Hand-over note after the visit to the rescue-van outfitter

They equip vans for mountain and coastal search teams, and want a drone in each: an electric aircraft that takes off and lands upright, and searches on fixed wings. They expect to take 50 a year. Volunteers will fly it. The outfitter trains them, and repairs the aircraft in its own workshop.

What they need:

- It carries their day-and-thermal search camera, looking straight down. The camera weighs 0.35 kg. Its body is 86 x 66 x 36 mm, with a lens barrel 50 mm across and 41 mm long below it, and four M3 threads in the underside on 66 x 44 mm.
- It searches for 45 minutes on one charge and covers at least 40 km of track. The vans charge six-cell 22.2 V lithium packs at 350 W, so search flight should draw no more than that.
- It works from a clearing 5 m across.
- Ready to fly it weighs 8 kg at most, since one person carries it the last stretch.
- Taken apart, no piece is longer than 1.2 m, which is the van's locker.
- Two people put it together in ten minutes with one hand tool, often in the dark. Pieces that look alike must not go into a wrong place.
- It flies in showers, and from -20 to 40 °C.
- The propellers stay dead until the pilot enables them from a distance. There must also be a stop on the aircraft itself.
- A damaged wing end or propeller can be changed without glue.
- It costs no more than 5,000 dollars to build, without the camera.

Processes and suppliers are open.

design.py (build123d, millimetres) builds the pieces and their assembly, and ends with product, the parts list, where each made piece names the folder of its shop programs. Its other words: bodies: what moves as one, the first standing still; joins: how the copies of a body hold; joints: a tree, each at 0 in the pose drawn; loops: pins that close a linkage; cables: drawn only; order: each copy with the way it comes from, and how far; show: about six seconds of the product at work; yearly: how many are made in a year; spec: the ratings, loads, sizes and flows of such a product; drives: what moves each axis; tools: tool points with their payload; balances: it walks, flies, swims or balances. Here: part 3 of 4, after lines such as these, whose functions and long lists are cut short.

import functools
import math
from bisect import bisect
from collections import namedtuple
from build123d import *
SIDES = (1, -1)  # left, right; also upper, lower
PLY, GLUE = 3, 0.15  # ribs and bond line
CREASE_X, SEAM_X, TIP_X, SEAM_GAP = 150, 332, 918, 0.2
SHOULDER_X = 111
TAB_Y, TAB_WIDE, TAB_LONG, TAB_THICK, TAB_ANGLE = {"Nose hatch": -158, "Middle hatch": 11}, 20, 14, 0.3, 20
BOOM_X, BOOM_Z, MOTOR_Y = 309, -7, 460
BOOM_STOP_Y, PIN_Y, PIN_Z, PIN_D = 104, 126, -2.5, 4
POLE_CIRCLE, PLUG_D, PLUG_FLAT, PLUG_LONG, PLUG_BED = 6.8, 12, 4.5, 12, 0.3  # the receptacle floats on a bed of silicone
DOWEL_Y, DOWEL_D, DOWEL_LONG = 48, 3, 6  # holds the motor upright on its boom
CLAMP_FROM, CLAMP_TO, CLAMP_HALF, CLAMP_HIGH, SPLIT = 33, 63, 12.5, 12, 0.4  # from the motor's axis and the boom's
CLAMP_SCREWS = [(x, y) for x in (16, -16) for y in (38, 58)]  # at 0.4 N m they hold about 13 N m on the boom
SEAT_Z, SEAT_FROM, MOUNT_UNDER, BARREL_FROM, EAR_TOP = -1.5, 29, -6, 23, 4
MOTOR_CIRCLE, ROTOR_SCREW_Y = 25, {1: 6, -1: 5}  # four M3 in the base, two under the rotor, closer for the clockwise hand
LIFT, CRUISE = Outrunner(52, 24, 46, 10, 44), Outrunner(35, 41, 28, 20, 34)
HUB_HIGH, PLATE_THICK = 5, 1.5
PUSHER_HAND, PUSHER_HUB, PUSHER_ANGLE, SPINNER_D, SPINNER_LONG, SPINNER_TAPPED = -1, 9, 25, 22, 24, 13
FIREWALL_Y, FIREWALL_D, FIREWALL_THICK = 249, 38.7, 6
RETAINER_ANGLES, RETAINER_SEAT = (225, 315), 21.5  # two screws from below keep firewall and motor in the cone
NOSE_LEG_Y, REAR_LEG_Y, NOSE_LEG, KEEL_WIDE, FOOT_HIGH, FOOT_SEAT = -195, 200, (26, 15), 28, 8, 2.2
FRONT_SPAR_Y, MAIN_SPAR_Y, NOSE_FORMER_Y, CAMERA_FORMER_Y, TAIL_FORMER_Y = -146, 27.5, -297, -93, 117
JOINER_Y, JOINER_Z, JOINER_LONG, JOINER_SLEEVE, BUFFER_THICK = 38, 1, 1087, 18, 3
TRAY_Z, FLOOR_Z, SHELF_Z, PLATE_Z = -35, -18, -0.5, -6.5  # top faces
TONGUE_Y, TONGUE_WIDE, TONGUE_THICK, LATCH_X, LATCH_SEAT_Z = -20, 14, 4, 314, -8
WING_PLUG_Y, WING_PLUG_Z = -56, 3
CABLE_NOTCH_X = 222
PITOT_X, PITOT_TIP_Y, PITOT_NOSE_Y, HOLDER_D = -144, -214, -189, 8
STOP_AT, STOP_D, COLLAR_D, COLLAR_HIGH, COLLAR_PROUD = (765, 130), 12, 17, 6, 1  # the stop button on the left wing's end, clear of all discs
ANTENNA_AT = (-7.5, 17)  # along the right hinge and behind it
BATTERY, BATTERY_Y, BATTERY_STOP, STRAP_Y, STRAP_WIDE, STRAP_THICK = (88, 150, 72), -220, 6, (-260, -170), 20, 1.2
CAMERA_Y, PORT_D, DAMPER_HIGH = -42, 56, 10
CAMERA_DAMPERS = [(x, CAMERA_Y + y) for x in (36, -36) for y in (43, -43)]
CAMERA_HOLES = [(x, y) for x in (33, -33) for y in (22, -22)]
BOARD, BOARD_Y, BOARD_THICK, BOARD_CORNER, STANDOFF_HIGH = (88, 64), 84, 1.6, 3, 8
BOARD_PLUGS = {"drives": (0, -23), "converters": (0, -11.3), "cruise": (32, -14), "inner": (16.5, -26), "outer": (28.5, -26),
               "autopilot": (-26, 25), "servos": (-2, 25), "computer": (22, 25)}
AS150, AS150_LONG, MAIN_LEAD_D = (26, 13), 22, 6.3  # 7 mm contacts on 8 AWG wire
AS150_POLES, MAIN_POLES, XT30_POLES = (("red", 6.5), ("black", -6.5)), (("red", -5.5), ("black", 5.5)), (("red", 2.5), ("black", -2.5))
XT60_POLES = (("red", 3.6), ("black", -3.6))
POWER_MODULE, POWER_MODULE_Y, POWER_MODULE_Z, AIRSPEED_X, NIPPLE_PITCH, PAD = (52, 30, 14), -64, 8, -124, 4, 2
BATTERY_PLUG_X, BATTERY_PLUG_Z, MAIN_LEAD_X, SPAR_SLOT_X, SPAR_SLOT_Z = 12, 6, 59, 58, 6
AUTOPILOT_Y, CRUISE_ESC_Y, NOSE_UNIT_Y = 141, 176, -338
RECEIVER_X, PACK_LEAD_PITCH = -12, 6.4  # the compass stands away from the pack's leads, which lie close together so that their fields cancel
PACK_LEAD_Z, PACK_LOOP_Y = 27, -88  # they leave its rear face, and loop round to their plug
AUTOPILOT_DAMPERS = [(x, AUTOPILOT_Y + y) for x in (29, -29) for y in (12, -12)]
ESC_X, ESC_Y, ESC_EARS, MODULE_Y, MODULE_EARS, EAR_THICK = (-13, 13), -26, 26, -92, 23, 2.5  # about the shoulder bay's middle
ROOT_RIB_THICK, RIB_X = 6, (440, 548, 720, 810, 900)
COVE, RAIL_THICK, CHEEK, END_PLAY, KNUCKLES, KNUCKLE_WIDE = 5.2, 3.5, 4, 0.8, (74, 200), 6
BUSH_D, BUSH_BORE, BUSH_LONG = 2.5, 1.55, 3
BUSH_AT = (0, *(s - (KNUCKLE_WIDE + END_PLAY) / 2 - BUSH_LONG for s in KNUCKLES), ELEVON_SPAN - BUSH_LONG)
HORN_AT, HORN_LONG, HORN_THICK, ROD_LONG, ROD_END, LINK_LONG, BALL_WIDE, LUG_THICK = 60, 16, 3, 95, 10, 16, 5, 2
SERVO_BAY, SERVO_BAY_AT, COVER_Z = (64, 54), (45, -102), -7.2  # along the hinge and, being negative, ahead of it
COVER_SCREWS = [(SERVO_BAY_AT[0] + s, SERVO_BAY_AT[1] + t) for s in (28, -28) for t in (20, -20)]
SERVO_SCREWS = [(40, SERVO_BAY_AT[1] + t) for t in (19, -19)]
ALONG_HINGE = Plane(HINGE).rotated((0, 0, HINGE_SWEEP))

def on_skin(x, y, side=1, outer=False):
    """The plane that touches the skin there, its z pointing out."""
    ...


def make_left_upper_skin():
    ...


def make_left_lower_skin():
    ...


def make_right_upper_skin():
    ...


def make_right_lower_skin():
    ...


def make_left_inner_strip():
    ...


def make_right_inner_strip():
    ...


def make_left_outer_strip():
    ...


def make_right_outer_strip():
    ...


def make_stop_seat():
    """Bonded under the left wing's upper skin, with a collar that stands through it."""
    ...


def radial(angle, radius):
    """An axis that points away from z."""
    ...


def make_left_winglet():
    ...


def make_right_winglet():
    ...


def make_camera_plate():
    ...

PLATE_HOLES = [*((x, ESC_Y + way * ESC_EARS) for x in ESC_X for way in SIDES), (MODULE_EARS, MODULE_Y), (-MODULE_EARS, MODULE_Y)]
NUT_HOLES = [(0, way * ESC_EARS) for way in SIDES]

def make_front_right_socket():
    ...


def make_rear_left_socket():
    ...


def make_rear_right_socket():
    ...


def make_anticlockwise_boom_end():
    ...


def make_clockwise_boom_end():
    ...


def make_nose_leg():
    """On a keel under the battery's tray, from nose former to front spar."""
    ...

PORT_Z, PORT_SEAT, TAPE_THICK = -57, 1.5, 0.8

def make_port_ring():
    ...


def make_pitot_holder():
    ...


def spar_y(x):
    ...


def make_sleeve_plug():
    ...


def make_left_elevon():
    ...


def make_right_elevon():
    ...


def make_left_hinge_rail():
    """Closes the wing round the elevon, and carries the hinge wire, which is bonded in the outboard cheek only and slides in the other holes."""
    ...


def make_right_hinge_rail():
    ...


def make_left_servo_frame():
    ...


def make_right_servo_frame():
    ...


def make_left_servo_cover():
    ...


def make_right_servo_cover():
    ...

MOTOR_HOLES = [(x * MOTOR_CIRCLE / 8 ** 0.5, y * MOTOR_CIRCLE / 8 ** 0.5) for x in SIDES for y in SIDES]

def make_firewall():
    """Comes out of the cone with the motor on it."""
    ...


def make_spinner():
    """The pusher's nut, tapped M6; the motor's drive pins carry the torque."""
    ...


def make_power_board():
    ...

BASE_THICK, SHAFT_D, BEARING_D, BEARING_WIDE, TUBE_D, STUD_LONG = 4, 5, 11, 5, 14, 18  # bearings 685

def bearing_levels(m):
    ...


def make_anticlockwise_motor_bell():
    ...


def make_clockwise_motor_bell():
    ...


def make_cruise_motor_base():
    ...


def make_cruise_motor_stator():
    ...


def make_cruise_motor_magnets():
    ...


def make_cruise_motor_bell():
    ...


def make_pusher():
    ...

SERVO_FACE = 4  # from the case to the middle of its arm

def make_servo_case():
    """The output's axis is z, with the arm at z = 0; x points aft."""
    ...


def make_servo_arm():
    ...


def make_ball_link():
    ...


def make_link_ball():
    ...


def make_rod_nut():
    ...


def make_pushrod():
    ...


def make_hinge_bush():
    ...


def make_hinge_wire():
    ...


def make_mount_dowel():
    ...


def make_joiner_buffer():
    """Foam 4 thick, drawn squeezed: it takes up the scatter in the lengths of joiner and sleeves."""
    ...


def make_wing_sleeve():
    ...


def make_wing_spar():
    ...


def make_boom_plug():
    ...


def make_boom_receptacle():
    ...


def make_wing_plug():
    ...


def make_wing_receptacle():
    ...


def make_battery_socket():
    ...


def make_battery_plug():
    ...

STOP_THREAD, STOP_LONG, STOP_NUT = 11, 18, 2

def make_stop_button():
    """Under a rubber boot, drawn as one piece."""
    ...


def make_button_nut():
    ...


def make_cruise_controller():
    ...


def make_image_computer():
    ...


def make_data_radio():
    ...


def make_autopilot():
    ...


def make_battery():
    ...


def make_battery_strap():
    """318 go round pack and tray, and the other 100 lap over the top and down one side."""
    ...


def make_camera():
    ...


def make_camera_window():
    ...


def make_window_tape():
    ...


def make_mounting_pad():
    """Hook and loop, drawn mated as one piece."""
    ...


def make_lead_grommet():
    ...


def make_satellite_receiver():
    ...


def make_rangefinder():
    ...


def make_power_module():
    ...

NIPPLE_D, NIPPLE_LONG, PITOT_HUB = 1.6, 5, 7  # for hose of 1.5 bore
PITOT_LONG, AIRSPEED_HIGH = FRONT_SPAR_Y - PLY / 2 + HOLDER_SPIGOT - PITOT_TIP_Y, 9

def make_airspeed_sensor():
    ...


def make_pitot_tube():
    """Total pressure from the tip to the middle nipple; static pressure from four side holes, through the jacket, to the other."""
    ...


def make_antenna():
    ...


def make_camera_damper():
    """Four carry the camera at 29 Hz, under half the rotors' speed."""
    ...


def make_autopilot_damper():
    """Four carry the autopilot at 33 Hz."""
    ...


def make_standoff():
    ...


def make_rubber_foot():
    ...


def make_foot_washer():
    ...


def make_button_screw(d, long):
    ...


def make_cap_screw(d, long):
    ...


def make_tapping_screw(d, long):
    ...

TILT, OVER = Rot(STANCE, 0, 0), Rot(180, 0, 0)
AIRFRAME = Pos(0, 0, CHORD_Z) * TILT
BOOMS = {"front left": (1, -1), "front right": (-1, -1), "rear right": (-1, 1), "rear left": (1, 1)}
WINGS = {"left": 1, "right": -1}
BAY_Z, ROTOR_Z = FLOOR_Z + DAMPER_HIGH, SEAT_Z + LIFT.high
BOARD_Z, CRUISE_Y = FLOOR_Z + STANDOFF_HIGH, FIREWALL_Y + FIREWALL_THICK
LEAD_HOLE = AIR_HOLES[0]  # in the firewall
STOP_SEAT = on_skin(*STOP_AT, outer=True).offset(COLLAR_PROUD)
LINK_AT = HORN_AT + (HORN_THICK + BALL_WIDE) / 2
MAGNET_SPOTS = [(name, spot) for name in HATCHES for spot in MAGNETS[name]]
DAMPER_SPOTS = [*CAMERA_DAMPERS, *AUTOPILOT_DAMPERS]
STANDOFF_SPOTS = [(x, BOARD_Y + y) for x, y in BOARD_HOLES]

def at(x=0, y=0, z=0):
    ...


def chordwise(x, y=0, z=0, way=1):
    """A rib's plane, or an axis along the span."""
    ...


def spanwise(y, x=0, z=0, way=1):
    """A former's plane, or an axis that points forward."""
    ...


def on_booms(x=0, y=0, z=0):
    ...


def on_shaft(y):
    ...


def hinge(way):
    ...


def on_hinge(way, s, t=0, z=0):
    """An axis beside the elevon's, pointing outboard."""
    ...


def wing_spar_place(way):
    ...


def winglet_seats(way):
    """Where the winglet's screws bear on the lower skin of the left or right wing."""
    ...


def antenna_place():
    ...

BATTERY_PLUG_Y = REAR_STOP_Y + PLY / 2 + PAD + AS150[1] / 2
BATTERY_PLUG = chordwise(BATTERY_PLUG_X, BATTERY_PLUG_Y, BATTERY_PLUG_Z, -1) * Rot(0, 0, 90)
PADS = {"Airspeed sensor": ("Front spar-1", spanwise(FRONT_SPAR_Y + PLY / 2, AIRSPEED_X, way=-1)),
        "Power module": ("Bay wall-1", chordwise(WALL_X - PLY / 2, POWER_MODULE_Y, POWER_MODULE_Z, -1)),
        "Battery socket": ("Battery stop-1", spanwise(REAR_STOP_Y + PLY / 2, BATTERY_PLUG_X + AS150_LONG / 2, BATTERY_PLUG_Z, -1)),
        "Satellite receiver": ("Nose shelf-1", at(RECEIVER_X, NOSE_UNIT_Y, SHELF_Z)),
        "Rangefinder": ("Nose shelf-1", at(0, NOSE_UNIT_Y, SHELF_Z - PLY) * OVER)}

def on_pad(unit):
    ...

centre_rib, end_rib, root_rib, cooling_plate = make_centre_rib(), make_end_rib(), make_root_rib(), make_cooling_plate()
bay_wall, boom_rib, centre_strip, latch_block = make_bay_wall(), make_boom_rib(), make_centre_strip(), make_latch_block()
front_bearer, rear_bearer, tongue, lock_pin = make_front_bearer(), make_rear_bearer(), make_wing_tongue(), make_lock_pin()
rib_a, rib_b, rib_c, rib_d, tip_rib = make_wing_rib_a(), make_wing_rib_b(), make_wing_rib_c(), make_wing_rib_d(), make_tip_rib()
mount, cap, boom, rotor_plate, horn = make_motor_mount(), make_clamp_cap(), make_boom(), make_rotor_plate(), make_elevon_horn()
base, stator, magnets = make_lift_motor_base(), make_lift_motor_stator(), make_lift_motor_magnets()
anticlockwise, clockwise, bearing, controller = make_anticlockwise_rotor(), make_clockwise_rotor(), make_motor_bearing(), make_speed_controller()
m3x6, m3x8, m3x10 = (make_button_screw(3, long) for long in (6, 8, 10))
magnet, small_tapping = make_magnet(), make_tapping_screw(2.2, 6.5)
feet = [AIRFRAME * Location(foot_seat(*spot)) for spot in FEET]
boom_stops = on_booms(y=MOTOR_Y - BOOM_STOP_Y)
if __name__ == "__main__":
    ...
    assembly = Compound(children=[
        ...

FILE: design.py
        at(-BOOM_X) * make_front_right_socket(),  # Front right socket-1
        at(-BOOM_X) * make_rear_right_socket(),  # Rear right socket-1
        at(BOOM_X) * make_rear_left_socket(),  # Rear left socket-1
        AIRFRAME * make_nose_leg(),  # Nose leg-1
        *[place * Rot(90, 0, 0) * make_boom_receptacle() for place in boom_stops],  # Boom receptacle
        *[place * make_rubber_foot() for place in feet],  # Rubber foot
        *[place * Pos(0, 0, -FOOT_SEAT) * make_foot_washer() for place in feet],  # Foot washer
        *[place * Pos(0, 0, -FOOT_SEAT) * OVER * make_tapping_screw(2.9, 9.5) for place in feet],  # Foot screw
        *[at(way * LATCH_X) * latch_block for way in SIDES],  # Latch block
        *[at(way * LATCH_X, TONGUE_Y, LATCH_SEAT_Z) * OVER * make_button_screw(4, 10) for way in SIDES],  # Wing screw, locking patch
        *[chordwise(way * SEAM_X, WING_PLUG_Y, WING_PLUG_Z, way) * make_wing_receptacle() for way in SIDES],  # Wing receptacle
        AIRFRAME * make_port_ring(),  # Port ring-1

        at(0, CAMERA_Y, PORT_Z + PORT_SEAT) * make_window_tape(),  # Window tape-1
        at(0, CAMERA_Y, PORT_Z + PORT_SEAT + TAPE_THICK) * make_camera_window(),  # Camera window-1
        spanwise(FRONT_SPAR_Y - PLY / 2, PITOT_X) * make_pitot_holder(),  # Pitot holder-1
        spanwise(PITOT_TIP_Y, PITOT_X) * make_pitot_tube(),  # Pitot tube-1
        *[place * make_mounting_pad() for _, place in PADS.values()],  # Mounting pad
        on_pad("Airspeed sensor") * make_airspeed_sensor(),  # Airspeed sensor-1
        on_pad("Satellite receiver") * make_satellite_receiver(),  # Satellite receiver-1
        on_pad("Rangefinder") * make_rangefinder(),  # Rangefinder-1
        at(0, BATTERY_Y, TRAY_Z) * make_battery(),  # Battery-1
        *[at(0, y, TRAY_Z) * make_battery_strap() for y in STRAP_Y],  # Battery strap
        BATTERY_PLUG * make_battery_plug(),  # Battery plug-1
        BATTERY_PLUG * make_battery_socket(),  # Battery socket-1
        on_pad("Power module") * make_power_module(),  # Power module-1
        *[at(*spot, FLOOR_Z) * make_camera_damper() for spot in CAMERA_DAMPERS],  # Camera damper
        *[at(*spot, FLOOR_Z) * make_autopilot_damper() for spot in AUTOPILOT_DAMPERS],  # Autopilot damper
        *[at(*spot, FLOOR_Z) * make_standoff() for spot in STANDOFF_SPOTS],  # Standoff
        *[at(*spot, FLOOR_Z - PLY) * OVER * m3x6 for spot in DAMPER_SPOTS + STANDOFF_SPOTS],  # Floor screw, locking patch
        *[at(*spot, BAY_Z + PLY) * m3x6 for spot in DAMPER_SPOTS],  # Damper screw, locking patch
        at(0, CAMERA_Y, BAY_Z + PLY / 2) * make_camera_plate(),  # Camera plate-1
        at(0, CAMERA_Y, BAY_Z + PLY) * make_camera(),  # Camera-1
        *[at(x, CAMERA_Y + y, BAY_Z) * OVER * m3x6 for x, y in CAMERA_HOLES],  # Camera screw, locking patch
        at(0, BOARD_Y, BOARD_Z) * make_power_board(),  # Power board-1
        *[at(*spot, BOARD_Z + BOARD_THICK) * m3x6 for spot in STANDOFF_SPOTS],  # Board screw, locking patch
        at(0, AUTOPILOT_Y, BAY_Z) * make_autopilot(),  # Autopilot-1
        *[at(way * SHOULDER_X + x, ESC_Y, PLATE_Z) * Rot(0, 0, 90) * controller for way in SIDES for x in ESC_X],  # Lift controller
        at(0, CRUISE_ESC_Y, FLOOR_Z - PLY) * OVER * Rot(0, 0, 90) * make_cruise_controller(),  # Cruise controller-1
        *[at(x, CRUISE_ESC_Y + y, FLOOR_Z - PLY - EAR_THICK) * OVER * m3x10 for x, y in NUT_HOLES],  # Controller screw, thread lock
        at(SHOULDER_X, MODULE_Y, PLATE_Z) * make_image_computer(),  # Image computer-1
        at(-SHOULDER_X, MODULE_Y, PLATE_Z) * make_data_radio(),  # Data radio-1
        *[at(way * SHOULDER_X + x, y, PLATE_Z + EAR_THICK) * m3x6 for way in SIDES for x, y in PLATE_HOLES],  # Module screw, thread lock
        AIRFRAME * make_stop_seat(),  # Stop seat-1
        AIRFRAME * Location(STOP_SEAT) * make_stop_button(),  # Stop button-1
        AIRFRAME * Location(STOP_SEAT.offset(-COLLAR_HIGH)) * make_button_nut(),  # Button nut-1

        *[place * boom for place in on_booms()],  # Boom
        *[place * make_anticlockwise_boom_end() for place in boom_stops[0::2]],  # Anticlockwise boom end
        *[place * make_clockwise_boom_end() for place in boom_stops[1::2]],  # Clockwise boom end
        *[place * Rot(90, 0, 0) * make_boom_plug() for place in boom_stops],  # Boom plug
        *[place * make_mount_dowel() for place in on_booms(y=DOWEL_Y, z=-CLAMP_HIGH)],  # Mount dowel
        *[place * mount for place in on_booms()],  # Motor mount
        *[place * cap for place in on_booms()],  # Clamp cap
        *[place * Pos(*spot) * make_cap_screw(3, 10) for place in on_booms(z=EAR_TOP) for spot in CLAMP_SCREWS],  # Clamp screw, thread lock
        *[place * Pos(*spot) * OVER * m3x8 for place in on_booms(z=MOUNT_UNDER) for spot in MOTOR_HOLES],  # Motor screw, thread lock
        *[place * Rot(0, 0, 45) * base for place in on_booms(z=SEAT_Z)],  # Lift motor base
        *[place * stator for place in on_booms(z=SEAT_Z)],  # Lift motor stator
        *[place * Pos(0, 0, z) * bearing for place in on_booms(z=SEAT_Z) for z in bearing_levels(LIFT)],  # Lift motor bearing
        *[place * magnets for place in on_booms(z=SEAT_Z)],  # Lift motor magnets
        *[place * make_anticlockwise_motor_bell() for place in on_booms(z=SEAT_Z)[0::2]],  # Anticlockwise motor bell
        *[place * make_clockwise_motor_bell() for place in on_booms(z=SEAT_Z)[1::2]],  # Clockwise motor bell
        *[place * anticlockwise for place in on_booms(z=ROTOR_Z)[0::2]],  # Anticlockwise rotor
        *[place * clockwise for place in on_booms(z=ROTOR_Z)[1::2]],  # Clockwise rotor
        *[place * rotor_plate for place in on_booms(z=ROTOR_Z + HUB_HIGH + PLATE_THICK / 2)],  # Rotor plate
        *[place * Pos(0, way * ROTOR_SCREW_Y[hand]) * m3x10 for place, hand in zip(on_booms(z=ROTOR_Z + HUB_HIGH + PLATE_THICK), 2 * SIDES) for way in SIDES],  # Rotor screw, thread lock

        spanwise(FIREWALL_Y + FIREWALL_THICK / 2) * make_firewall(),  # Firewall-1
        *[spanwise(FIREWALL_Y) * Pos(*spot) * m3x10 for spot in MOTOR_HOLES],  # Firewall screw, thread lock
        *[spanwise(FIREWALL_Y + FIREWALL_THICK / 2) * radial(angle, RETAINER_SEAT) * m3x6 for angle in RETAINER_ANGLES],  # Retaining screw, locking patch
        spanwise(FIREWALL_Y, *LEAD_HOLE) * make_lead_grommet(),  # Lead grommet-1
        spanwise(CRUISE_Y, way=-1) * Rot(0, 0, 45) * make_cruise_motor_base(),  # Cruise motor base-1
        spanwise(CRUISE_Y, way=-1) * make_cruise_motor_stator(),  # Cruise motor stator-1
        *[on_shaft(CRUISE_Y + z) * bearing for z in bearing_levels(CRUISE)],  # Cruise motor bearing
        on_shaft(CRUISE_Y) * make_cruise_motor_magnets(),  # Cruise motor magnets-1
        on_shaft(CRUISE_Y) * make_cruise_motor_bell(),  # Cruise motor bell-1
        on_shaft(CRUISE_Y + CRUISE.high + PUSHER_HUB) * OVER * make_pusher(),  # Pusher propeller-1
        on_shaft(CRUISE_Y + CRUISE.high + PUSHER_HUB) * make_spinner(),  # Spinner-1

        AIRFRAME * make_left_upper_skin(),  # Left upper skin-1
        AIRFRAME * make_left_lower_skin(),  # Left lower skin-1
        AIRFRAME * make_right_upper_skin(),  # Right upper skin-1
        AIRFRAME * make_right_lower_skin(),  # Right lower skin-1
        AIRFRAME * make_left_winglet(),  # Left winglet-1
        AIRFRAME * make_right_winglet(),  # Right winglet-1
        *[AIRFRAME * Location(seat) * small_tapping for way in SIDES for seat in winglet_seats(way)],  # Winglet screw
        antenna_place() * make_antenna(),  # Antenna-1
        AIRFRAME * make_left_inner_strip(),  # Left inner strip-1
        AIRFRAME * make_left_outer_strip(),  # Left outer strip-1
        AIRFRAME * make_right_inner_strip(),  # Right inner strip-1
        AIRFRAME * make_right_outer_strip(),  # Right outer strip-1
        *[chordwise(way * (SEAM_X + ROOT_RIB_THICK / 2)) * root_rib for way in SIDES],  # Root rib
        *[chordwise(way * RIB_X[0]) * rib_a for way in SIDES],  # Wing rib A
        *[chordwise(way * RIB_X[1]) * rib_b for way in SIDES],  # Wing rib B
        *[chordwise(way * RIB_X[2]) * rib_c for way in SIDES],  # Wing rib C
        *[chordwise(way * RIB_X[3]) * rib_d for way in SIDES],  # Wing rib D
        *[chordwise(way * RIB_X[4]) * tip_rib for way in SIDES],  # Tip rib
        *[wing_spar_place(way) * make_wing_spar() for way in SIDES],  # Wing spar
        *[chordwise(way * SEAM_X, JOINER_Y, JOINER_Z, way) * make_wing_sleeve() for way in SIDES],  # Wing sleeve
        *[chordwise(way * RIB_X[1], JOINER_Y, JOINER_Z) * make_sleeve_plug() for way in SIDES],  # Sleeve plug
        *[chordwise(way * JOINER_LONG / 2, JOINER_Y, JOINER_Z, way) * make_joiner_buffer() for way in SIDES],  # Joiner buffer
        *[chordwise(way * (SEAM_X + ROOT_RIB_THICK), end * PIN_Y, PIN_Z, -way) * lock_pin for way, end in BOOMS.values()],  # Lock pin
        *[at(way * LATCH_X, TONGUE_Y, -TONGUE_THICK / 2) * Rot(0, 0, 90 - 90 * way) * tongue for way in SIDES],  # Wing tongue
        *[chordwise(way * SEAM_X, WING_PLUG_Y, WING_PLUG_Z, way) * make_wing_plug() for way in SIDES],  # Wing plug
        hinge(1) * make_left_hinge_rail(),  # Left hinge rail-1
        hinge(-1) * make_right_hinge_rail(),  # Right hinge rail-1
        hinge(1) * make_left_elevon(),  # Left elevon-1
        hinge(-1) * make_right_elevon(),  # Right elevon-1
        hinge(1) * make_left_servo_frame(),  # Left servo frame-1
        hinge(-1) * make_right_servo_frame(),  # Right servo frame-1
        hinge(1) * make_left_servo_cover(),  # Left servo cover-1
        hinge(-1) * make_right_servo_cover(),  # Right servo cover-1
        *[on_hinge(way, 1 - END_PLAY - CHEEK) * make_hinge_wire() for way in SIDES],  # Hinge wire
        *[on_hinge(way, s) * make_hinge_bush() for way in SIDES for s in BUSH_AT],  # Hinge bush
        *[on_hinge(way, HORN_AT) * Rot(90 - 90 * way, 0, 0) * horn for way in SIDES],  # Elevon horn
        *[on_hinge(way, HORN_AT, -ROD_LONG) * make_servo_case() for way in SIDES],  # Servo case
        *[on_hinge(way, HORN_AT, -ROD_LONG) * Rot(0, 0, -90 * way) * make_servo_arm() for way in SIDES],  # Servo arm
        *[hinge(way) * Pos(way * s, t, LUG_THICK / 2) * small_tapping for way in SIDES for s, t in SERVO_SCREWS],  # Servo screw
        *[hinge(way) * Pos(way * s, t, COVER_Z - PLATE_THICK) * OVER * small_tapping for way in SIDES for s, t in COVER_SCREWS],  # Cover screw
        *[on_hinge(way, LINK_AT, t, -HORN_LONG) * Rot(0, 0, turn) * make_ball_link() for way in SIDES for t, turn in ((-ROD_LONG, 0), (0, 180))],  # Ball link
        *[on_hinge(way, LINK_AT, t, -HORN_LONG) * make_link_ball() for way in SIDES for t in (-ROD_LONG, 0)],  # Link ball
        *[on_hinge(way, LINK_AT + BALL_WIDE / 2, t, -HORN_LONG) * make_cap_screw(2, 8) for way in SIDES for t in (-ROD_LONG, 0)],  # Link screw, thread lock
        *[on_hinge(way, LINK_AT, -ROD_END, -HORN_LONG) * Rot(0, 90, 0) * make_pushrod() for way in SIDES],  # Pushrod
        *[on_hinge(way, LINK_AT, t, -HORN_LONG) * Rot(0, turn, 0) * make_rod_nut() for way in SIDES for t, turn in ((LINK_LONG - ROD_LONG, 90), (-LINK_LONG, -90))],  # Rod nut
    ])


# ---------------------------------------------------------------- the product


def copies(name, first, last=None):
    return [f"{name}-{k}" for k in range(first, (last or first) + 1)]


def share(name, k, each):
    """The copies that belong to the k-th of several like units."""
    return copies(name, (k - 1) * each + 1, k * each)


def numbers(vector):
    return [round(v, 5) for v in vector]


def tilted(way):
    """A direction of the airframe, as it stands."""
    return numbers((TILT * Pos(way)).position)


def axis_of(place):
    return {"at": numbers(place.position), "axis": numbers(Plane(place).z_dir)}


def glued(copy, *others):
    return [[copy, other, "glue"] for other in others]


def put(names, way=None, travel=150):
    step = {"put": [names] if isinstance(names, str) else names}
    return step if way is None else {**step, "from": tilted(way), "travel": travel}


def steer(name, *moves):
    return {"put": [name], "path": [tilted(move) for move in moves]}


def group(name, *steps):
    return {"group": name, "steps": list(steps)}


def made(name, material, finish):
    return {name: {"folder": name.lower().replace(" ", "_"), "material": material, "finish": finish}}


def bought(name, material, finish, grams, **more):
    return {"bought": name, "material": material, "finish": finish, "grams": grams, **more}


def tapped(d, pitch, spots, start, end, male=False):
    return [{"male": male, "d": d, "pitch": pitch, "from": [*spot, start], "to": [*spot, end]} for spot in spots]


def lead(d, colour, *corners):
    """A cable past these corners of the airframe, each rounded to its bending radius."""
    spots = [at(*corner).position for corner in corners]
    ways = [(b - a).normalized() for a, b in zip(spots, spots[1:])]
    through = [(spots[0], ways[0])]
    for spot, before, after in zip(spots[1:], ways, ways[1:]):
        back = max(3.5 * d * math.tan(math.radians(before.get_angle(after)) / 2), 2)
        through += [(spot - before * back, before), (spot + after * back, after)]
    through.append((spots[-1], ways[-1]))
    return {"d": d, "finish": f"{colour} rubber", "through": [["frame", numbers(spot), numbers(way)] for spot, way in through]}


def cores(cable):
    """A servo's ribbon: plus, minus and signal, one above the other."""
    return [{"d": 1, "finish": f"{colour} rubber", "through": [[body, [x, y, z + up], way] for body, (x, y, z), way in cable["through"]]}
            for colour, up in (("black", -1), ("red", 0), ("yellow", 1))]


def phases(*corners):
    """A motor's three wires of 1.5 mm2, side by side, so that they pass under joiner, lock pin and bell."""
    plan = [complex(x, y) for x, y, _ in corners]
    ways = [(b - a) / abs(b - a) for a, b in zip(plan, plan[1:])]
    lefts = [1j * (a + b) / (1 + (a * b.conjugate()).real) for a, b in zip([ways[0], *ways], [*ways, ways[-1]])]
    return [lead(2.8, "black", *((x + aside * left.real, y + aside * left.imag, z) for (x, y, z), left in zip(corners, lefts))) for aside in (-2.9, 0, 2.9)]


def sided(way, *corners):
    return [(way * x, y, z) for x, y, z in corners]


def from_board(plug, level, way=1, aside=0):
    x, y = BOARD_PLUGS[plug]
    return [(way * x + aside, BOARD_Y + y, z) for z in (BOARD_Z + BOARD_THICK, level)]


def signal(way, lane, *corners):
    """From the autopilot along the side of the floor and under the joiner; each lead has its lane."""
    x, y, z = 48 + 2 * (lane % 4), AUTOPILOT_Y - 4 + 2 * (lane % 4), -12 - 2.5 * (lane // 4)
    return lead(1.6, "grey", *sided(way, (25, y, z + 16), (x, y, z + 16), (x, 70, z), (x, 20, z), *((x if a is None else a, b, c) for a, b, c in corners)))


def by_hinge(s, t, z):
    return tuple(ALONG_HINGE.from_local_coords((s, t, z)))


WHITE, BLACK, CARBON = "white paint", "#404144 paint", "#262628 plastic"
LIFT_MOTOR, CRUISE_MOTOR = "brushless outrunner motor 4610, 300 KV, 22.2 V 550 W, rotor screws 12 apart, clockwise 10", "brushless outrunner motor 2820, 650 KV, 22.2 V 600 W, with drive pins"
SERVO, LINK = "digital wing servo 30 x 10, 6 V, 0.9 N m, metal gears, with potentiometer", "ball link M2 with brass ball"
PLUG_LEVEL, CRUISE_PLUG_LEVEL = 23, 30  # leads turn level here, above a mated pair of XT30 and of XT60
CONTROLLER, FOOT = "brushless speed controller 22.2 V 40 A", "screw-on rubber bumper 15 x 8 with steel washer"
BASE_HOLES = [numbers(place.position)[:2] for place in PolarLocations(MOTOR_CIRCLE / 2, 4)]

pieces = {}
for names, material, finish in (
        (("Upper shell", "Lower shell", "Left upper skin", "Left lower skin", "Right upper skin", "Right lower skin"), "ASA", WHITE),
        (("Nose hatch", "Middle hatch", "Rear hatch", "Left shoulder hatch", "Right shoulder hatch", "Tail cone", "Front left socket", "Front right socket",
          "Rear left socket", "Rear right socket", "Nose leg", "Left elevon", "Right elevon"), "PA12", WHITE),
        (("Left winglet", "Right winglet"), "PA12", "#f4ec3c paint"),
        (("Nose hatch frame", "Middle hatch frame", "Rear hatch frame", "Latch block", "Port ring", "Left hinge rail", "Right hinge rail",
          "Left servo frame", "Right servo frame", "Left servo cover", "Right servo cover", "Anticlockwise boom end", "Clockwise boom end", "Left body strip",
          "Right body strip", "Centre strip", "Left inner strip", "Right inner strip", "Left outer strip", "Right outer strip", "Nose former", "Stop seat"), "PA12", "white plastic"),
        (("Main spar", "Front spar", "Camera former", "Tail former", "Bay wall", "Centre rib", "Battery tray", "Equipment floor",
          "Nose shelf", "Front bearer", "Rear bearer", "Camera plate", "Root rib", "Wing rib A", "Wing rib B", "Wing rib C", "Wing rib D", "Tip rib",
          "Sleeve plug", "Battery stop"), "plywood", "plywood"),
        (("Boom rib", "End rib", "Cooling plate", "Nut plate", "Wing tongue", "Elevon horn", "Firewall", "Spinner"), "aluminium 6061-T6", "aluminium"),
        (("Motor mount", "Clamp cap", "Rotor plate"), "aluminium 6061-T6", "#404144 anodised"),
        (("Pitot holder",), "aluminium 6061-T6", WHITE),
        (("Lock pin",), "stainless steel 303", "stainless steel"),
        (("Power board",), "FR4", "green plastic")):
    for name in names:
        pieces |= made(name, material, finish)
pieces |= {
    "Lift motor base": bought(LIFT_MOTOR, "aluminium", "dark grey paint", 16, threads=tapped(3, 0.5, BASE_HOLES, 0, BASE_THICK)),
    "Lift motor stator": bought(LIFT_MOTOR, "steel", "copper", 82),
    "Lift motor bearing": bought(LIFT_MOTOR, "steel", "steel", 2),
    "Lift motor magnets": bought(LIFT_MOTOR, "steel", "nickel", 18),
    **{f"{name} motor bell": bought(LIFT_MOTOR, "aluminium", "#9b9ea1 paint", 30, threads=tapped(3, 0.5, [(0, y), (0, -y)], LIFT.high, LIFT.high - 4))
       for name, y in (("Anticlockwise", ROTOR_SCREW_Y[1]), ("Clockwise", ROTOR_SCREW_Y[-1]))},
    "Cruise motor base": bought(CRUISE_MOTOR, "aluminium", "dark grey paint", 14, threads=tapped(3, 0.5, BASE_HOLES, 0, BASE_THICK)),
    "Cruise motor stator": bought(CRUISE_MOTOR, "steel", "copper", 64),
    "Cruise motor bearing": bought(CRUISE_MOTOR, "steel", "steel", 2),
    "Cruise motor magnets": bought(CRUISE_MOTOR, "steel", "nickel", 22),
    "Cruise motor bell": bought(CRUISE_MOTOR, "aluminium", "#9b9ea1 paint", 36, threads=tapped(6, 1, [(0, 0)], CRUISE.high + 4, CRUISE.high + STUD_LONG, True)),
    "Anticlockwise rotor": bought("carbon propeller 18 x 6.1, anticlockwise, screws 12 apart", "carbon fibre", "#38363a plastic", 31),
    "Clockwise rotor": bought("carbon propeller 18 x 6.1, clockwise, screws 10 apart", "carbon fibre", "#38363a plastic", 31),
    "Pusher propeller": bought("carbon pusher propeller 9.5 x 7, with drive holes", "carbon fibre", CARBON, 13),
    "Servo case": bought(SERVO, "aluminium", "black plastic", 24),
    "Servo arm": bought(SERVO, "aluminium", "aluminium", 2, threads=tapped(2, 0.4, [(HORN_LONG, 0)], HORN_THICK / 2, -HORN_THICK / 2)),
    "Ball link": bought(LINK, "PA6", "black plastic", 0.4, threads=[{"male": False, "d": 2, "pitch": 0.4, "from": [LINK_LONG, 0, 0], "to": [8, 0, 0]}]),
    "Link ball": bought(LINK, "brass", "brass", 0.5),
    "Hinge wire": bought("stainless spring wire 1.5 x 316", "stainless steel", "steel", 4.4),
    "Hinge bush": bought("brass capillary tube 2.5 x 1.55 x 3", "brass", "brass", 0.08),
    "Boom": bought("carbon tube 20 x 18 x 315, one end ground to 19.9, drilled 4 and 3", "carbon fibre", CARBON, 29),
    "Wing joiner": bought("carbon tube 16 x 14 x 1087, ground to 15.9", "carbon fibre", CARBON, 76),
    "Joiner buffer": bought("self-adhesive foam disc 15.5 x 4", "foam", "black rubber", 0.1),
    "Centre sleeve": bought("carbon tube 18 x 16 x 664", "carbon fibre", CARBON, 55),
    "Wing sleeve": bought("carbon tube 18 x 16 x 218", "carbon fibre", CARBON, 18),
    "Wing spar": bought("carbon tube 10 x 8 x 497", "carbon fibre", CARBON, 22),
    "Boom plug": bought("three-pole plug 12 mm with flat, 3.5 mm contacts, 30 A, 60 A peak", "PA6", "yellow plastic", 3),
    "Boom receptacle": bought("three-pole socket 12 mm with flat, 3.5 mm contacts, 30 A, 60 A peak", "PA6", "yellow plastic", 3),
    "Wing plug": bought("panel plug 10 mm, five poles and coax, 5 A", "PA6", "black plastic", 2),
    "Wing receptacle": bought("panel socket 10 mm, five poles and coax, 5 A", "PA6", "black plastic", 2),
    "Stop button": bought("latching push switch 12 mm with boot, IP67, 24 V 2 A, the drives' stop", "PA6", "black rubber", 5,
                          threads=tapped(STOP_D, 0.75, [(0, 0)], 0, -STOP_THREAD, True)),
    "Button nut": bought("panel nut M12 x 0.75, 15 across flats", "brass", "nickel", 1.4, threads=tapped(STOP_D, 0.75, [(0, 0)], 0, -STOP_NUT)),
    "Battery": bought("lithium polymer battery 6S 22.2 V 16 Ah 355 Wh, with fuse, protection, thermistor and handle", "ABS", "dark grey plastic", 1950),
    "Battery plug": bought("keyed AS150 anti-spark plug 150 A, on the battery's lead", "PA6", "red plastic", 14),
    "Battery socket": bought("keyed AS150 socket 150 A, on the power module's lead", "PA6", "red plastic", 14),
    "Hatch tab": bought("clear self-adhesive pull tab 20 x 28", "PET", "clear", 0.2, flexible=True),
    **{f"{name} gasket": bought(f"self-adhesive soft EPDM foam tape 2.5 x 1.5 x {long}, 4 kPa", "foam", "grey rubber", 0.2)
       for name, long in (("Nose", 590), ("Middle", 510), ("Rear", 460), ("Left shoulder", 410), ("Right shoulder", 410))},
    "Mounting pad": bought("self-adhesive hook-and-loop pad 20 x 14", "PA6", "black plastic", 0.3),
    "Battery strap": bought("hook-and-loop strap 20 x 420", "fabric", "black plastic", 8, flexible=True),
    "Power module": bought("solid-state power switch 22.2 V 200 A, with precharge, current sensor and unswitched 5 A outlet", "aluminium", BLACK, 48),
    "Lift controller": bought(CONTROLLER, "aluminium", BLACK, 26),
    "Cruise controller": bought(f"{CONTROLLER}, sealed, with sockets in its back", "aluminium", BLACK, 26),
    "Autopilot": bought("flight controller with inertial sensors and barometer, 5 V 2.5 W", "ABS", "dark grey plastic", 38),
    "Image computer": bought("image computer 12 V 6 W", "aluminium", BLACK, 42),
    "Data radio": bought("data and control radio 5 V 2 W", "aluminium", "aluminium", 26),
    "Antenna": bought("strip antenna 2.4 GHz", "ABS", "black plastic", 1),
    "Satellite receiver": bought("satellite receiver with compass, 5 V 0.3 W", "ABS", "black plastic", 16),
    "Rangefinder": bought("laser rangefinder 5 V 0.4 W", "ABS", "black plastic", 6),
    "Airspeed sensor": bought("differential pressure sensor 5 V 0.02 W", "ABS", "black plastic", 4),
    "Pitot tube": bought("pitot-static tube 4 x 72 with two nipples", "aluminium", "aluminium", 2.5),
    "Camera": bought("search camera, daylight and thermal, 12 V 5 W", "aluminium", BLACK, 350, threads=tapped(3, 0.5, CAMERA_HOLES, 0, 5)),
    "Window tape": bought("double-sided foam tape ring 50 x 42 x 0.8", "foam", "black rubber", 0.3),
    "Lead grommet": bought("lead-through grommet for a hole of 8, bore 6.3", "rubber EPDM", "black rubber", 0.2),
    "Camera window": bought("clear zinc sulphide window 50 x 2, for daylight and thermal", "glass", "clear", 16),
    **{f"{name} damper": bought(f"silicone ball vibration damper 12 x 10, M3 female at both ends, {rate} N/mm", "silicone", "black rubber", 1.5,
                                threads=tapped(3, 0.5, [(0, 0)], 0, 3) + tapped(3, 0.5, [(0, 0)], DAMPER_HIGH, DAMPER_HIGH - 3))
       for name, rate in (("Camera", 3), ("Autopilot", 0.4))},
    "Standoff": bought("hexagon standoff M3 x 8, female-female, 5.5 across flats, brass", "brass", "brass", 1.41, threads=tapped(3, 0.5, [(0, 0)], 0, STANDOFF_HIGH)),
    "Rubber foot": bought(FOOT, "rubber", "black rubber", 1.23),
    "Foot washer": bought(FOOT, "steel", "zinc steel", 0.37),
    **{name: {"bought": size} for size, names in {
        "MAGNET 6x2": ("Hatch magnet", "Frame magnet"), "ROD M2x75": ("Pushrod",), "ISO4032 M2": ("Rod nut",), "CLINCH M3": ("Clinch nut", "Controller nut"),
        "ISO4762 M2x8": ("Link screw, thread lock",), "ISO7380 M4x10": ("Wing screw, locking patch",), "ISO2338 3x6": ("Mount dowel",),
        "ISO7380 M3x6": ("Floor screw, locking patch", "Damper screw, locking patch", "Camera screw, locking patch", "Board screw, locking patch",
                         "Module screw, thread lock", "Retaining screw, locking patch"),
        "ISO7380 M3x8": ("Motor screw, thread lock",), "ISO4762 M3x10": ("Clamp screw, thread lock",),
        "ISO7380 M3x10": ("Rotor screw, thread lock", "Firewall screw, thread lock", "Controller screw, thread lock"),
        "TAPPING 2.2x6.5": ("Servo screw", "Cover screw", "Winglet screw"), "TAPPING 2.9x9.5": ("Foot screw",)}.items() for name in names}}

ABOVE, BELOW, AHEAD, BEHIND = (0, 0, 1), (0, 0, -1), (0, -1, 0), (0, 1, 0)
SHELLS = ("Lower shell-1", "Upper shell-1")
FRAME_OF = {"nose": "Nose hatch frame-1", "middle": "Middle hatch frame-1", "shoulder": "Middle hatch frame-1", "rear": "Rear hatch frame-1"}
GASKETS = {f"{name} gasket-1": FRAME_OF[name.split()[-1].lower()] for name in ("Nose", "Middle", "Rear", "Left shoulder", "Right shoulder")}
CENTRE_STRIPS = ["Left body strip-1", "Right body strip-1", *copies("Centre strip", 1, 2)]
CRUISE_UNIT = ["Cruise motor base-1", "Cruise motor stator-1", *copies("Cruise motor bearing", 1, 2), "Cruise motor magnets-1", "Cruise motor bell-1"]

bodies = {"frame": ["Lower shell-1"], "pusher": [*CRUISE_UNIT[-2:], "Pusher propeller-1", "Spinner-1"]}
joints = [{"name": "pusher", "type": "hinge", "on": "frame", "moves": "pusher", **axis_of(spanwise(CRUISE_Y))}]
# The cruise motor gives 0.0147 N m an ampere, and takes 27 A at its 600 W
drives = [{"joint": "pusher", "by": ["Cruise motor stator-1", "Cruise motor magnets-1"], "rated": 0.3, "peak": 0.39, "speed": 72000}]
loops, cables = [], []
joins = [*glued("Main spar-1", *SHELLS, "Equipment floor-1", "Centre sleeve-1"), *glued("Front spar-1", *SHELLS, "Pitot holder-1"),
         *glued("Lower shell-1", "Upper shell-1", "Nose former-1", "Camera former-1", "Tail former-1", "Nose shelf-1", "Port ring-1"),
         *glued("Upper shell-1", *sorted(set(FRAME_OF.values()))), *glued("Tail cone-1", *SHELLS),
         *(join for k, cover in enumerate(TAB_Y, 1) for join in glued(f"Hatch tab-{k}", f"{cover}-1")),
         *(join for strip in CENTRE_STRIPS for join in glued(strip, *SHELLS)), *(join for gasket, frame in GASKETS.items() for join in glued(gasket, frame)),
         *glued("Nose leg-1", "Lower shell-1", "Battery tray-1", "Nose former-1", "Front spar-1"), *glued("Nut plate-1", "Equipment floor-1"),
         *([nut, "Nut plate-1", "press"] for nut in copies("Controller nut", 1, 2)),
         *glued("Battery tray-1", "Nose former-1", "Front spar-1", "Camera former-1"), *glued("Battery stop-1", "Battery tray-1", "Front spar-1"),
         *glued("Equipment floor-1", "Camera former-1", "Tail former-1"), *glued("Window tape-1", "Camera window-1", "Port ring-1"),
         *glued("Lead grommet-1", "Firewall-1"), *glued("Pitot tube-1", "Pitot holder-1"), *glued("Antenna-1", "Right upper skin-1"), *glued("Stop seat-1", "Left upper skin-1"),
         *(join for k, (unit, (seat, _)) in enumerate(PADS.items(), 1) for join in glued(f"Mounting pad-{k}", seat, f"{unit}-1")),
         # The plug is held by its sprung contacts, and is pulled out by hand
         ["Battery plug-1", "Battery socket-1", "press"],
         # The straps close by hook and loop
         *[[strap, other, "tie"] for strap in copies("Battery strap", 1, 2) for other in ("Battery-1", "Battery tray-1")]]
for rib in (*copies("Bay wall", 1, 2), *copies("Centre rib", 1, 2), *copies("Boom rib", 1, 2)):
    joins += glued(rib, *SHELLS, "Main spar-1", "Front spar-1", "Centre sleeve-1")

# Hatches, each with its magnets
hatch_magnets, frame_magnets = {}, {}
for k, (name, spot) in enumerate(MAGNET_SPOTS, 1):
    cover = f"{name if name != 'shoulder' else 'left shoulder' if spot[0] > 0 else 'right shoulder'} hatch".capitalize()
    joins += [*glued(f"Hatch magnet-{k}", f"{cover}-1"), *glued(f"Frame magnet-{k}", FRAME_OF[name]), [f"Hatch magnet-{k}", f"Frame magnet-{k}", "magnet"]]
    hatch_magnets.setdefault(cover, []).append(f"Hatch magnet-{k}")
    frame_magnets[f"Frame magnet-{k}"] = on_skin(*spot).z_dir

# Booms
boom_steps, socket_steps, rotor_steps = [], [], []
for k, ((name, (way, end)), place) in enumerate(zip(BOOMS.items(), on_booms()), 1):
    socket, hand = f"{name.capitalize()} socket-1", "Anticlockwise" if k % 2 else "Clockwise"
    rotor, end_piece = (f"{hand} {piece}-{(k + 1) // 2}" for piece in ("rotor", "boom end"))
    turning, screws, side = [f"Lift motor magnets-{k}", f"{hand} motor bell-{(k + 1) // 2}"], share("Rotor screw, thread lock", k, 2), 1 + (way < 0)
    bodies[f"{name} rotor"] = [*turning, rotor, f"Rotor plate-{k}", *screws]
    joints.append({"name": f"{name} rotor", "type": "hinge", "on": "frame", "moves": f"{name} rotor", **axis_of(place)})
    drives.append({"joint": f"{name} rotor", "by": [f"Lift motor stator-{k}", turning[0]], "rated": 0.42, "peak": 0.8, "speed": 32400})
    joins += [*glued(socket, f"End rib-{side}", f"Boom rib-{side}", *SHELLS, f"Boom receptacle-{k}"), *glued(end_piece, f"Boom plug-{k}", f"Boom-{k}"),
              *glued(f"Lock pin-{k}", f"Root rib-{side}"), [f"Mount dowel-{k}", f"Motor mount-{k}", "press"],
              [f"Motor mount-{k}", f"Boom-{k}", "clamp"], [f"Clamp cap-{k}", f"Boom-{k}", "clamp"]]
    socket_steps += [put(socket, (way, 0, 0)), put(f"Boom receptacle-{k}", (0, end, 0), 180)]
    boom_steps += [group(f"{name} boom", put(f"Motor mount-{k}"), put(f"Mount dowel-{k}", BELOW),
                         put([f"Lift motor base-{k}", f"Lift motor stator-{k}", *share("Lift motor bearing", k, 2), *turning], ABOVE),
                         put(share("Motor screw, thread lock", k, 4), BELOW), put(f"Boom-{k}", ABOVE), put(f"Clamp cap-{k}", ABOVE),
                         put(share("Clamp screw, thread lock", k, 4), ABOVE), put(end_piece, (0, -end, 0)), put(f"Boom plug-{k}", (0, -end, 0))),
                   put(f"@{name} boom", (0, end, 0), 300)]
    rotor_steps += [put(rotor, ABOVE), put(f"Rotor plate-{k}", ABOVE), put(screws, ABOVE)]
    cables += phases(*((way * BOOM_X, end * y, BOOM_Z) for y in (BOOM_STOP_Y + PLUG_LONG, MOTOR_Y - 14.3)))

# Outer wings
wing_steps, root_steps = [], []

for k, (name, way) in enumerate(WINGS.items(), 1):
    own = lambda piece: f"{name.capitalize()} {piece}-1"
    skins, ribs = (own("lower skin"), own("upper skin")), [f"{rib}-{k}" for rib in ("Wing rib A", "Wing rib B", "Wing rib C", "Wing rib D", "Tip rib")]
    links, balls, screws, nuts = (share(piece, k, 2) for piece in ("Ball link", "Link ball", "Link screw, thread lock", "Rod nut"))
    out, (slant, aft) = (way, 0, 0), (Vector(way * v.X, v.Y, 0) for v in (ALONG_HINGE.x_dir, ALONG_HINGE.y_dir))
    strips, bushes = [own("inner strip"), own("outer strip")], share("Hinge bush", k, len(BUSH_AT))
    pins = [f"Lock pin-{n}" for n, boom_at in enumerate(BOOMS.values(), 1) if boom_at[0] == way]
    on_top = [put("Stop seat-1", BELOW), put("Stop button-1", STOP_SEAT.z_dir), put("Button nut-1", -STOP_SEAT.z_dir)] if way > 0 else [put("Antenna-1", ABOVE)]
    bodies |= {f"{name} servo arm": [f"Servo arm-{k}", balls[0], screws[0]], f"{name} pushrod": [f"Pushrod-{k}", *links, *nuts],
               f"{name} elevon": [own("elevon"), f"Elevon horn-{k}", *bushes, balls[1], screws[1]]}
    joints += [{"name": f"{name} servo", "type": "hinge", "on": "frame", "moves": f"{name} servo arm", **axis_of(on_hinge(way, HORN_AT, -ROD_LONG)), "range": [-25, 25]},
               {"name": f"{name} link", "type": "hinge", "on": f"{name} servo arm", "moves": f"{name} pushrod", **axis_of(on_hinge(way, LINK_AT, -ROD_LONG, -HORN_LONG))},
               {"name": f"{name} elevon", "type": "hinge", "on": "frame", "moves": f"{name} elevon", **axis_of(on_hinge(way, KNUCKLES[0]))}]
    loops.append({"between": [f"{name} pushrod", f"{name} elevon"], **axis_of(on_hinge(way, LINK_AT, 0, -HORN_LONG))})
    drives.append({"joint": f"{name} servo", "by": [f"Servo case-{k}", f"Servo arm-{k}"], "rated": 0.3, "peak": 0.9, "speed": 400})
    joins += [*glued(f"End rib-{k}", *SHELLS, "Centre sleeve-1", f"Latch block-{k}", f"Wing receptacle-{k}"), *glued("Lower shell-1", f"Latch block-{k}"),
              *(join for part in ("Front bearer", "Rear bearer") for join in glued(f"{part}-{k}", "Lower shell-1", f"Cooling plate-{k}")),
              *([nut, f"Cooling plate-{k}", "press"] for nut in share("Clinch nut", k, len(PLATE_HOLES))),
              *glued(f"Root rib-{k}", *skins, f"Wing tongue-{k}", f"Wing plug-{k}"), *glued(f"Wing sleeve-{k}", f"Root rib-{k}", *ribs[:2], f"Sleeve plug-{k}"),
              *(join for rib in ribs for join in glued(rib, *skins, f"Wing spar-{k}")), *glued(skins[0], skins[1], own("servo frame")),
              *glued(own("hinge rail"), *skins, f"Hinge wire-{k}"), *glued(own("elevon"), f"Elevon horn-{k}", *bushes), *glued(f"Joiner buffer-{k}", f"Sleeve plug-{k}"),
              *(join for strip in strips for join in glued(strip, *skins))]
    root_steps += [group(f"{name} end rib", put(f"End rib-{k}"), put(f"Wing receptacle-{k}", (-way, 0, 0))), put(f"@{name} end rib", out)]
    wing_steps += [
        group(f"{name} root", put(f"Root rib-{k}"), put([*pins, f"Wing tongue-{k}", f"Wing plug-{k}"], out)),
        group(f"{name} stop", put(f"Sleeve plug-{k}"), put(f"Joiner buffer-{k}", (-way, 0, 0))),
        group(f"{name} top", put(skins[1]), *on_top),
        group(f"{name} flap", put(own("elevon")), put(bushes[0], -slant), put(bushes[-1], slant), *(steer(bush, slant * (BUSH_LONG + 0.5), -aft * 30) for bush in bushes[1:-1])),
        group(f"{name} hinge", put(own("hinge rail")), put(f"@{name} flap", aft), put(f"Hinge wire-{k}", slant, 350), put(f"Elevon horn-{k}", BELOW)),
        group(f"{name} servo", put(own("servo cover")), put([f"Servo case-{k}", f"Servo arm-{k}"], ABOVE), put(share("Servo screw", k, 2), ABOVE)),
        group(f"{name} rod", put(f"Pushrod-{k}"), put(nuts[0], -aft), put(nuts[1], aft), put([links[0], balls[0]], -aft), put([links[1], balls[1]], aft)),
        group(f"{name} wing", put(skins[0]), put(own("servo frame"), ABOVE), *(put(strip, ABOVE) for strip in strips), put(ribs, ABOVE), put(f"@{name} root", ABOVE),
              put(f"Wing sleeve-{k}", (-way, 0, 0), 300), steer(f"@{name} stop", (way * 10, 0, 0), (0, 0, 60)), put(f"Wing spar-{k}", slant, 560), put(f"@{name} hinge", ABOVE),
              put(f"@{name} top", ABOVE), put(own("winglet"), out), *(put(screw, seat.z_dir) for screw, seat in zip(share("Winglet screw", k, 2), winglet_seats(way))),
              put(f"@{name} servo", BELOW), put(share("Cover screw", k, 4), BELOW), put(f"@{name} rod", BELOW),
              *(steer(screw, slant * 10, (0, 0, -40)) for screw in screws)),
        put(f"@{name} wing", out, 300)]
    inner, outer = (SHOULDER_X + x for x in ESC_X)
    rear, front, plug = ESC_Y + 22, ESC_Y - 22, (WING_PLUG_Y, WING_PLUG_Z)
    cables += [
        *(lead(2.8, colour, *from_board(outlet, PLUG_LEVEL, way, way * pole), *sided(way, (BOARD_PLUGS[outlet][0] + pole, y + 0.6 * pole, PLUG_LEVEL), (x + pole, y + 0.6 * pole, 1), (x + pole, rear, 1)))
          for outlet, x, y in (("inner", inner, 10), ("outer", outer, 16.5)) for colour, pole in XT30_POLES),
        *phases(*sided(way, (inner, front, 0), (inner, -69, 0), (200, -69, -3), (BOOM_X, -69, BOOM_Z), (BOOM_X, PLUG_LONG - BOOM_STOP_Y, BOOM_Z))),
        *phases(*sided(way, (outer, front, 1), (outer, -64.5, 4), (CABLE_NOTCH_X, -64.5, 5), (CABLE_NOTCH_X, 10, -11), (CABLE_NOTCH_X, 50, -11),
                       (CABLE_NOTCH_X, 72, -5), (BOOM_X, 72, -6), (BOOM_X, BOOM_STOP_Y - PLUG_LONG, BOOM_Z))),
        signal(way, 1, (None, -10, -2), (inner - 12, -10, -2)),
        signal(way, 2, (None, 6, -3), (outer + 6, 6, -3), (outer + 6, rear, -3)),
        *cores(signal(way, 3, (None, 9, -3.5), (245, 9, -3.5), (245, *plug), (SEAM_X - 13, *plug))),
        *cores(lead(2, "grey", *sided(way, (SEAM_X + 13, *plug), (380, *plug), (RIB_X[0], -10, 3), (RIB_X[1], 10, 2), (590, 20, 2),
                                      by_hinge(0, SERVO_BAY_AT[1], 0), by_hinge(HORN_AT - SERVO_FACE - 32, SERVO_BAY_AT[1], 0))))]

# Rails, all from the battery (22.2 V; 15.5 A in cruise, 59 A in hover, 86 A in transition, 127 A with every motor at its peak), on 8 AWG wire
# through its 150 A plug and the 200 A power module to the power board:
#   drives    22.2 V, switched in the power module, which precharges them. It closes only while both the stop button is set and the operator's
#             radio has enabled it, so the drives are armed and cut from a distance; through a lost link the autopilot holds the enable and
#             flies home. XT30 leads (30 A at peak) go to four lift controllers (25 A at peak), and an XT60 lead (30 A lasting) to the cruise
#             controller (27 A); from each, three phases to its motor, the lift motors' through the booms' plugs, the cruise motor's in one
#             sleeve that unplugs at the controller
#   The three converters hang on the module's unswitched outlet, and through a diode on the drives' rail. Their plugs fit no other outlet:
#   servos    6 V 1.5 A (2.5 A at peak) by a two-pole JST XH, to the autopilot's servo rail, and on through the wings' plugs
#   avionics  5 V 1.5 A by a four-pole Molex MicroClasp, to the autopilot, which feeds radio, satellite receiver, rangefinder and airspeed sensor
#   payload   12 V 1 A by a two-pole JST ZE, to the image computer, which feeds the camera
# Signals: from the autopilot to each controller, servo, sensor, the radio and the computer; coax from the radio to the antenna.
MODULE_FRONT, MODULE_BACK = (POWER_MODULE_Y + way * POWER_MODULE[0] / 2 for way in (-1, 1))
for (colour, pole), (_, pad), turn in zip(AS150_POLES, MAIN_POLES, (-12, -3)):
    x, level, bow = MAIN_LEAD_X, BATTERY_PLUG_Z + pole, BATTERY_PLUG_X - AS150_LONG - 23
    close = PACK_LEAD_Z + math.copysign(PACK_LEAD_PITCH / 2, pole)
    cables += [lead(MAIN_LEAD_D, colour, (BATTERY_PLUG_X, BATTERY_Y + BATTERY[1] / 2, close), (BATTERY_PLUG_X, PACK_LOOP_Y, close), (bow, PACK_LOOP_Y, close),
                    (bow, BATTERY_PLUG_Y, level), (BATTERY_PLUG_X - AS150_LONG, BATTERY_PLUG_Y, level)),
               lead(MAIN_LEAD_D, colour, (BATTERY_PLUG_X + AS150_LONG, BATTERY_PLUG_Y, level), (x, BATTERY_PLUG_Y, level), (x, MODULE_FRONT, level)),
               lead(MAIN_LEAD_D, colour, (x, MODULE_BACK, level), (x, turn, level + 3), (pad, 21 + pad / 3, 19), *from_board("drives", 19, aside=pad)[::-1])]
PITOT_BACK, SENSOR_TOP = PITOT_TIP_Y + PITOT_LONG + PITOT_HUB + NIPPLE_LONG, FRONT_SPAR_Y + PLY / 2 + PAD + AIRSPEED_HIGH + NIPPLE_LONG
cables += [
    *(lead(2, colour, (MAIN_LEAD_X + pole, MODULE_BACK, 20), (MAIN_LEAD_X + pole - 6, pole, 21), (pole, 34 + pole, 27), *from_board("converters", 27, aside=pole)[::-1])
      for colour, pole in XT30_POLES),
    *(lead(1.6, colour, *((x, y, z + 0.4 * pole) for x, y, z in run)) for colour, pole in XT30_POLES for run in (  # the stop button's loop, through the left wing's plug
        ((64, MODULE_BACK, 9), (64, -20, 9), (240, -20, 9), (240, WING_PLUG_Y - 2.5, WING_PLUG_Z), (SEAM_X - 13, WING_PLUG_Y - 2.5, WING_PLUG_Z)),
        ((SEAM_X + 13, WING_PLUG_Y - 2.5, WING_PLUG_Z), (385, WING_PLUG_Y - 2.5, WING_PLUG_Z), (RIB_X[0], -25, 3), (RIB_X[1], -3, 3), (678, 62, 3), (RIB_X[2], 95, 3),
         (STOP_AT[0] - 4, STOP_AT[1] - 3, 1)))),
    *(lead(2.8, colour, *from_board("cruise", CRUISE_PLUG_LEVEL, aside=contact), (39 + pole, 150, 8), (39 + pole, CRUISE_ESC_Y - 6 + pole, 2), (9, CRUISE_ESC_Y - 6 + pole, 2),
           (9, CRUISE_ESC_Y - 6 + pole, FLOOR_Z - PLY)) for (colour, pole), (_, contact) in zip(XT30_POLES, XT60_POLES)),
    lead(6, "black", (-10, CRUISE_ESC_Y + 6, FLOOR_Z - PLY), (-10, CRUISE_ESC_Y + 6, 1), *((LEAD_HOLE[0], y, LEAD_HOLE[1]) for y in (230, CRUISE_Y + 8.5))),
    lead(1.6, "grey", (-9, AUTOPILOT_Y + 20, 3), (-9, CRUISE_ESC_Y - 6, 3), (-9, CRUISE_ESC_Y - 6, FLOOR_Z - PLY)),
    lead(2, "red", *from_board("servos", 5), (-2, AUTOPILOT_Y - 20, 5)),
    lead(2, "red", *from_board("autopilot", 5), (-20, AUTOPILOT_Y - 20, 5)),
    lead(2, "red", *from_board("computer", 7), (42, 90, 7), (42, 55, 13), (42, 20, 13), (56, -3, -2), (78, -18, 6), (78, -80, 6), (SHOULDER_X - 19, -80, 6)),
    lead(2, "grey", (SHOULDER_X - 19, -84, 0), (75, -84, 0), (75, -22, -2), (43, -22, -2)),
    signal(1, 0, (None, -16, -4), (79, -16, -4), (79, -78, -3), (SHOULDER_X - 19, -78, -3)),
    signal(1, 7, (None, -10, -14), (62.5, -46, -14), (62.5, -46, POWER_MODULE_Z - POWER_MODULE[1] / 2)),
    signal(-1, 0, (None, -16, -4), (79, -16, -4), (79, -82, -2), (SHOULDER_X - 19, -82, -2)),
    signal(-1, 7, (None, -30, -8), (58, -116, 2), (95, -116, 2), (95, -140, 2), (-AIRSPEED_X - 11, -140, 2)),
    signal(-1, 6, (None, -30, -8), (56, -120, 8), (56, -255, 8), (48, -312, 4), (40, NOSE_UNIT_Y, 4), (17 - RECEIVER_X, NOSE_UNIT_Y, 4)),
    signal(-1, 5, (None, -30, -8), (56, -120, 4), (56, -255, 4), (46, -312, -9), (34, NOSE_UNIT_Y, -9), (17, NOSE_UNIT_Y, -9)),
    lead(1.2, "black", *sided(-1, (SHOULDER_X + 19, -82, 0), (260, -80, 3), (275, WING_PLUG_Y - 2.5, WING_PLUG_Z), (SEAM_X - 13, WING_PLUG_Y - 2.5, WING_PLUG_Z))),
    lead(1.2, "black", *sided(-1, (SEAM_X + 13, WING_PLUG_Y + 2.5, WING_PLUG_Z), (358, WING_PLUG_Y + 2.5, WING_PLUG_Z), (358, 15, -10.5), (358, 55, -10.5),
                              (400, spar_y(RIB_X[0]) + 12, -1), (RIB_X[1] + 12, spar_y(RIB_X[1]) + 28, -0.5), by_hinge(ANTENNA_AT[0], 4, -1), by_hinge(ANTENNA_AT[0], 4, 6))),
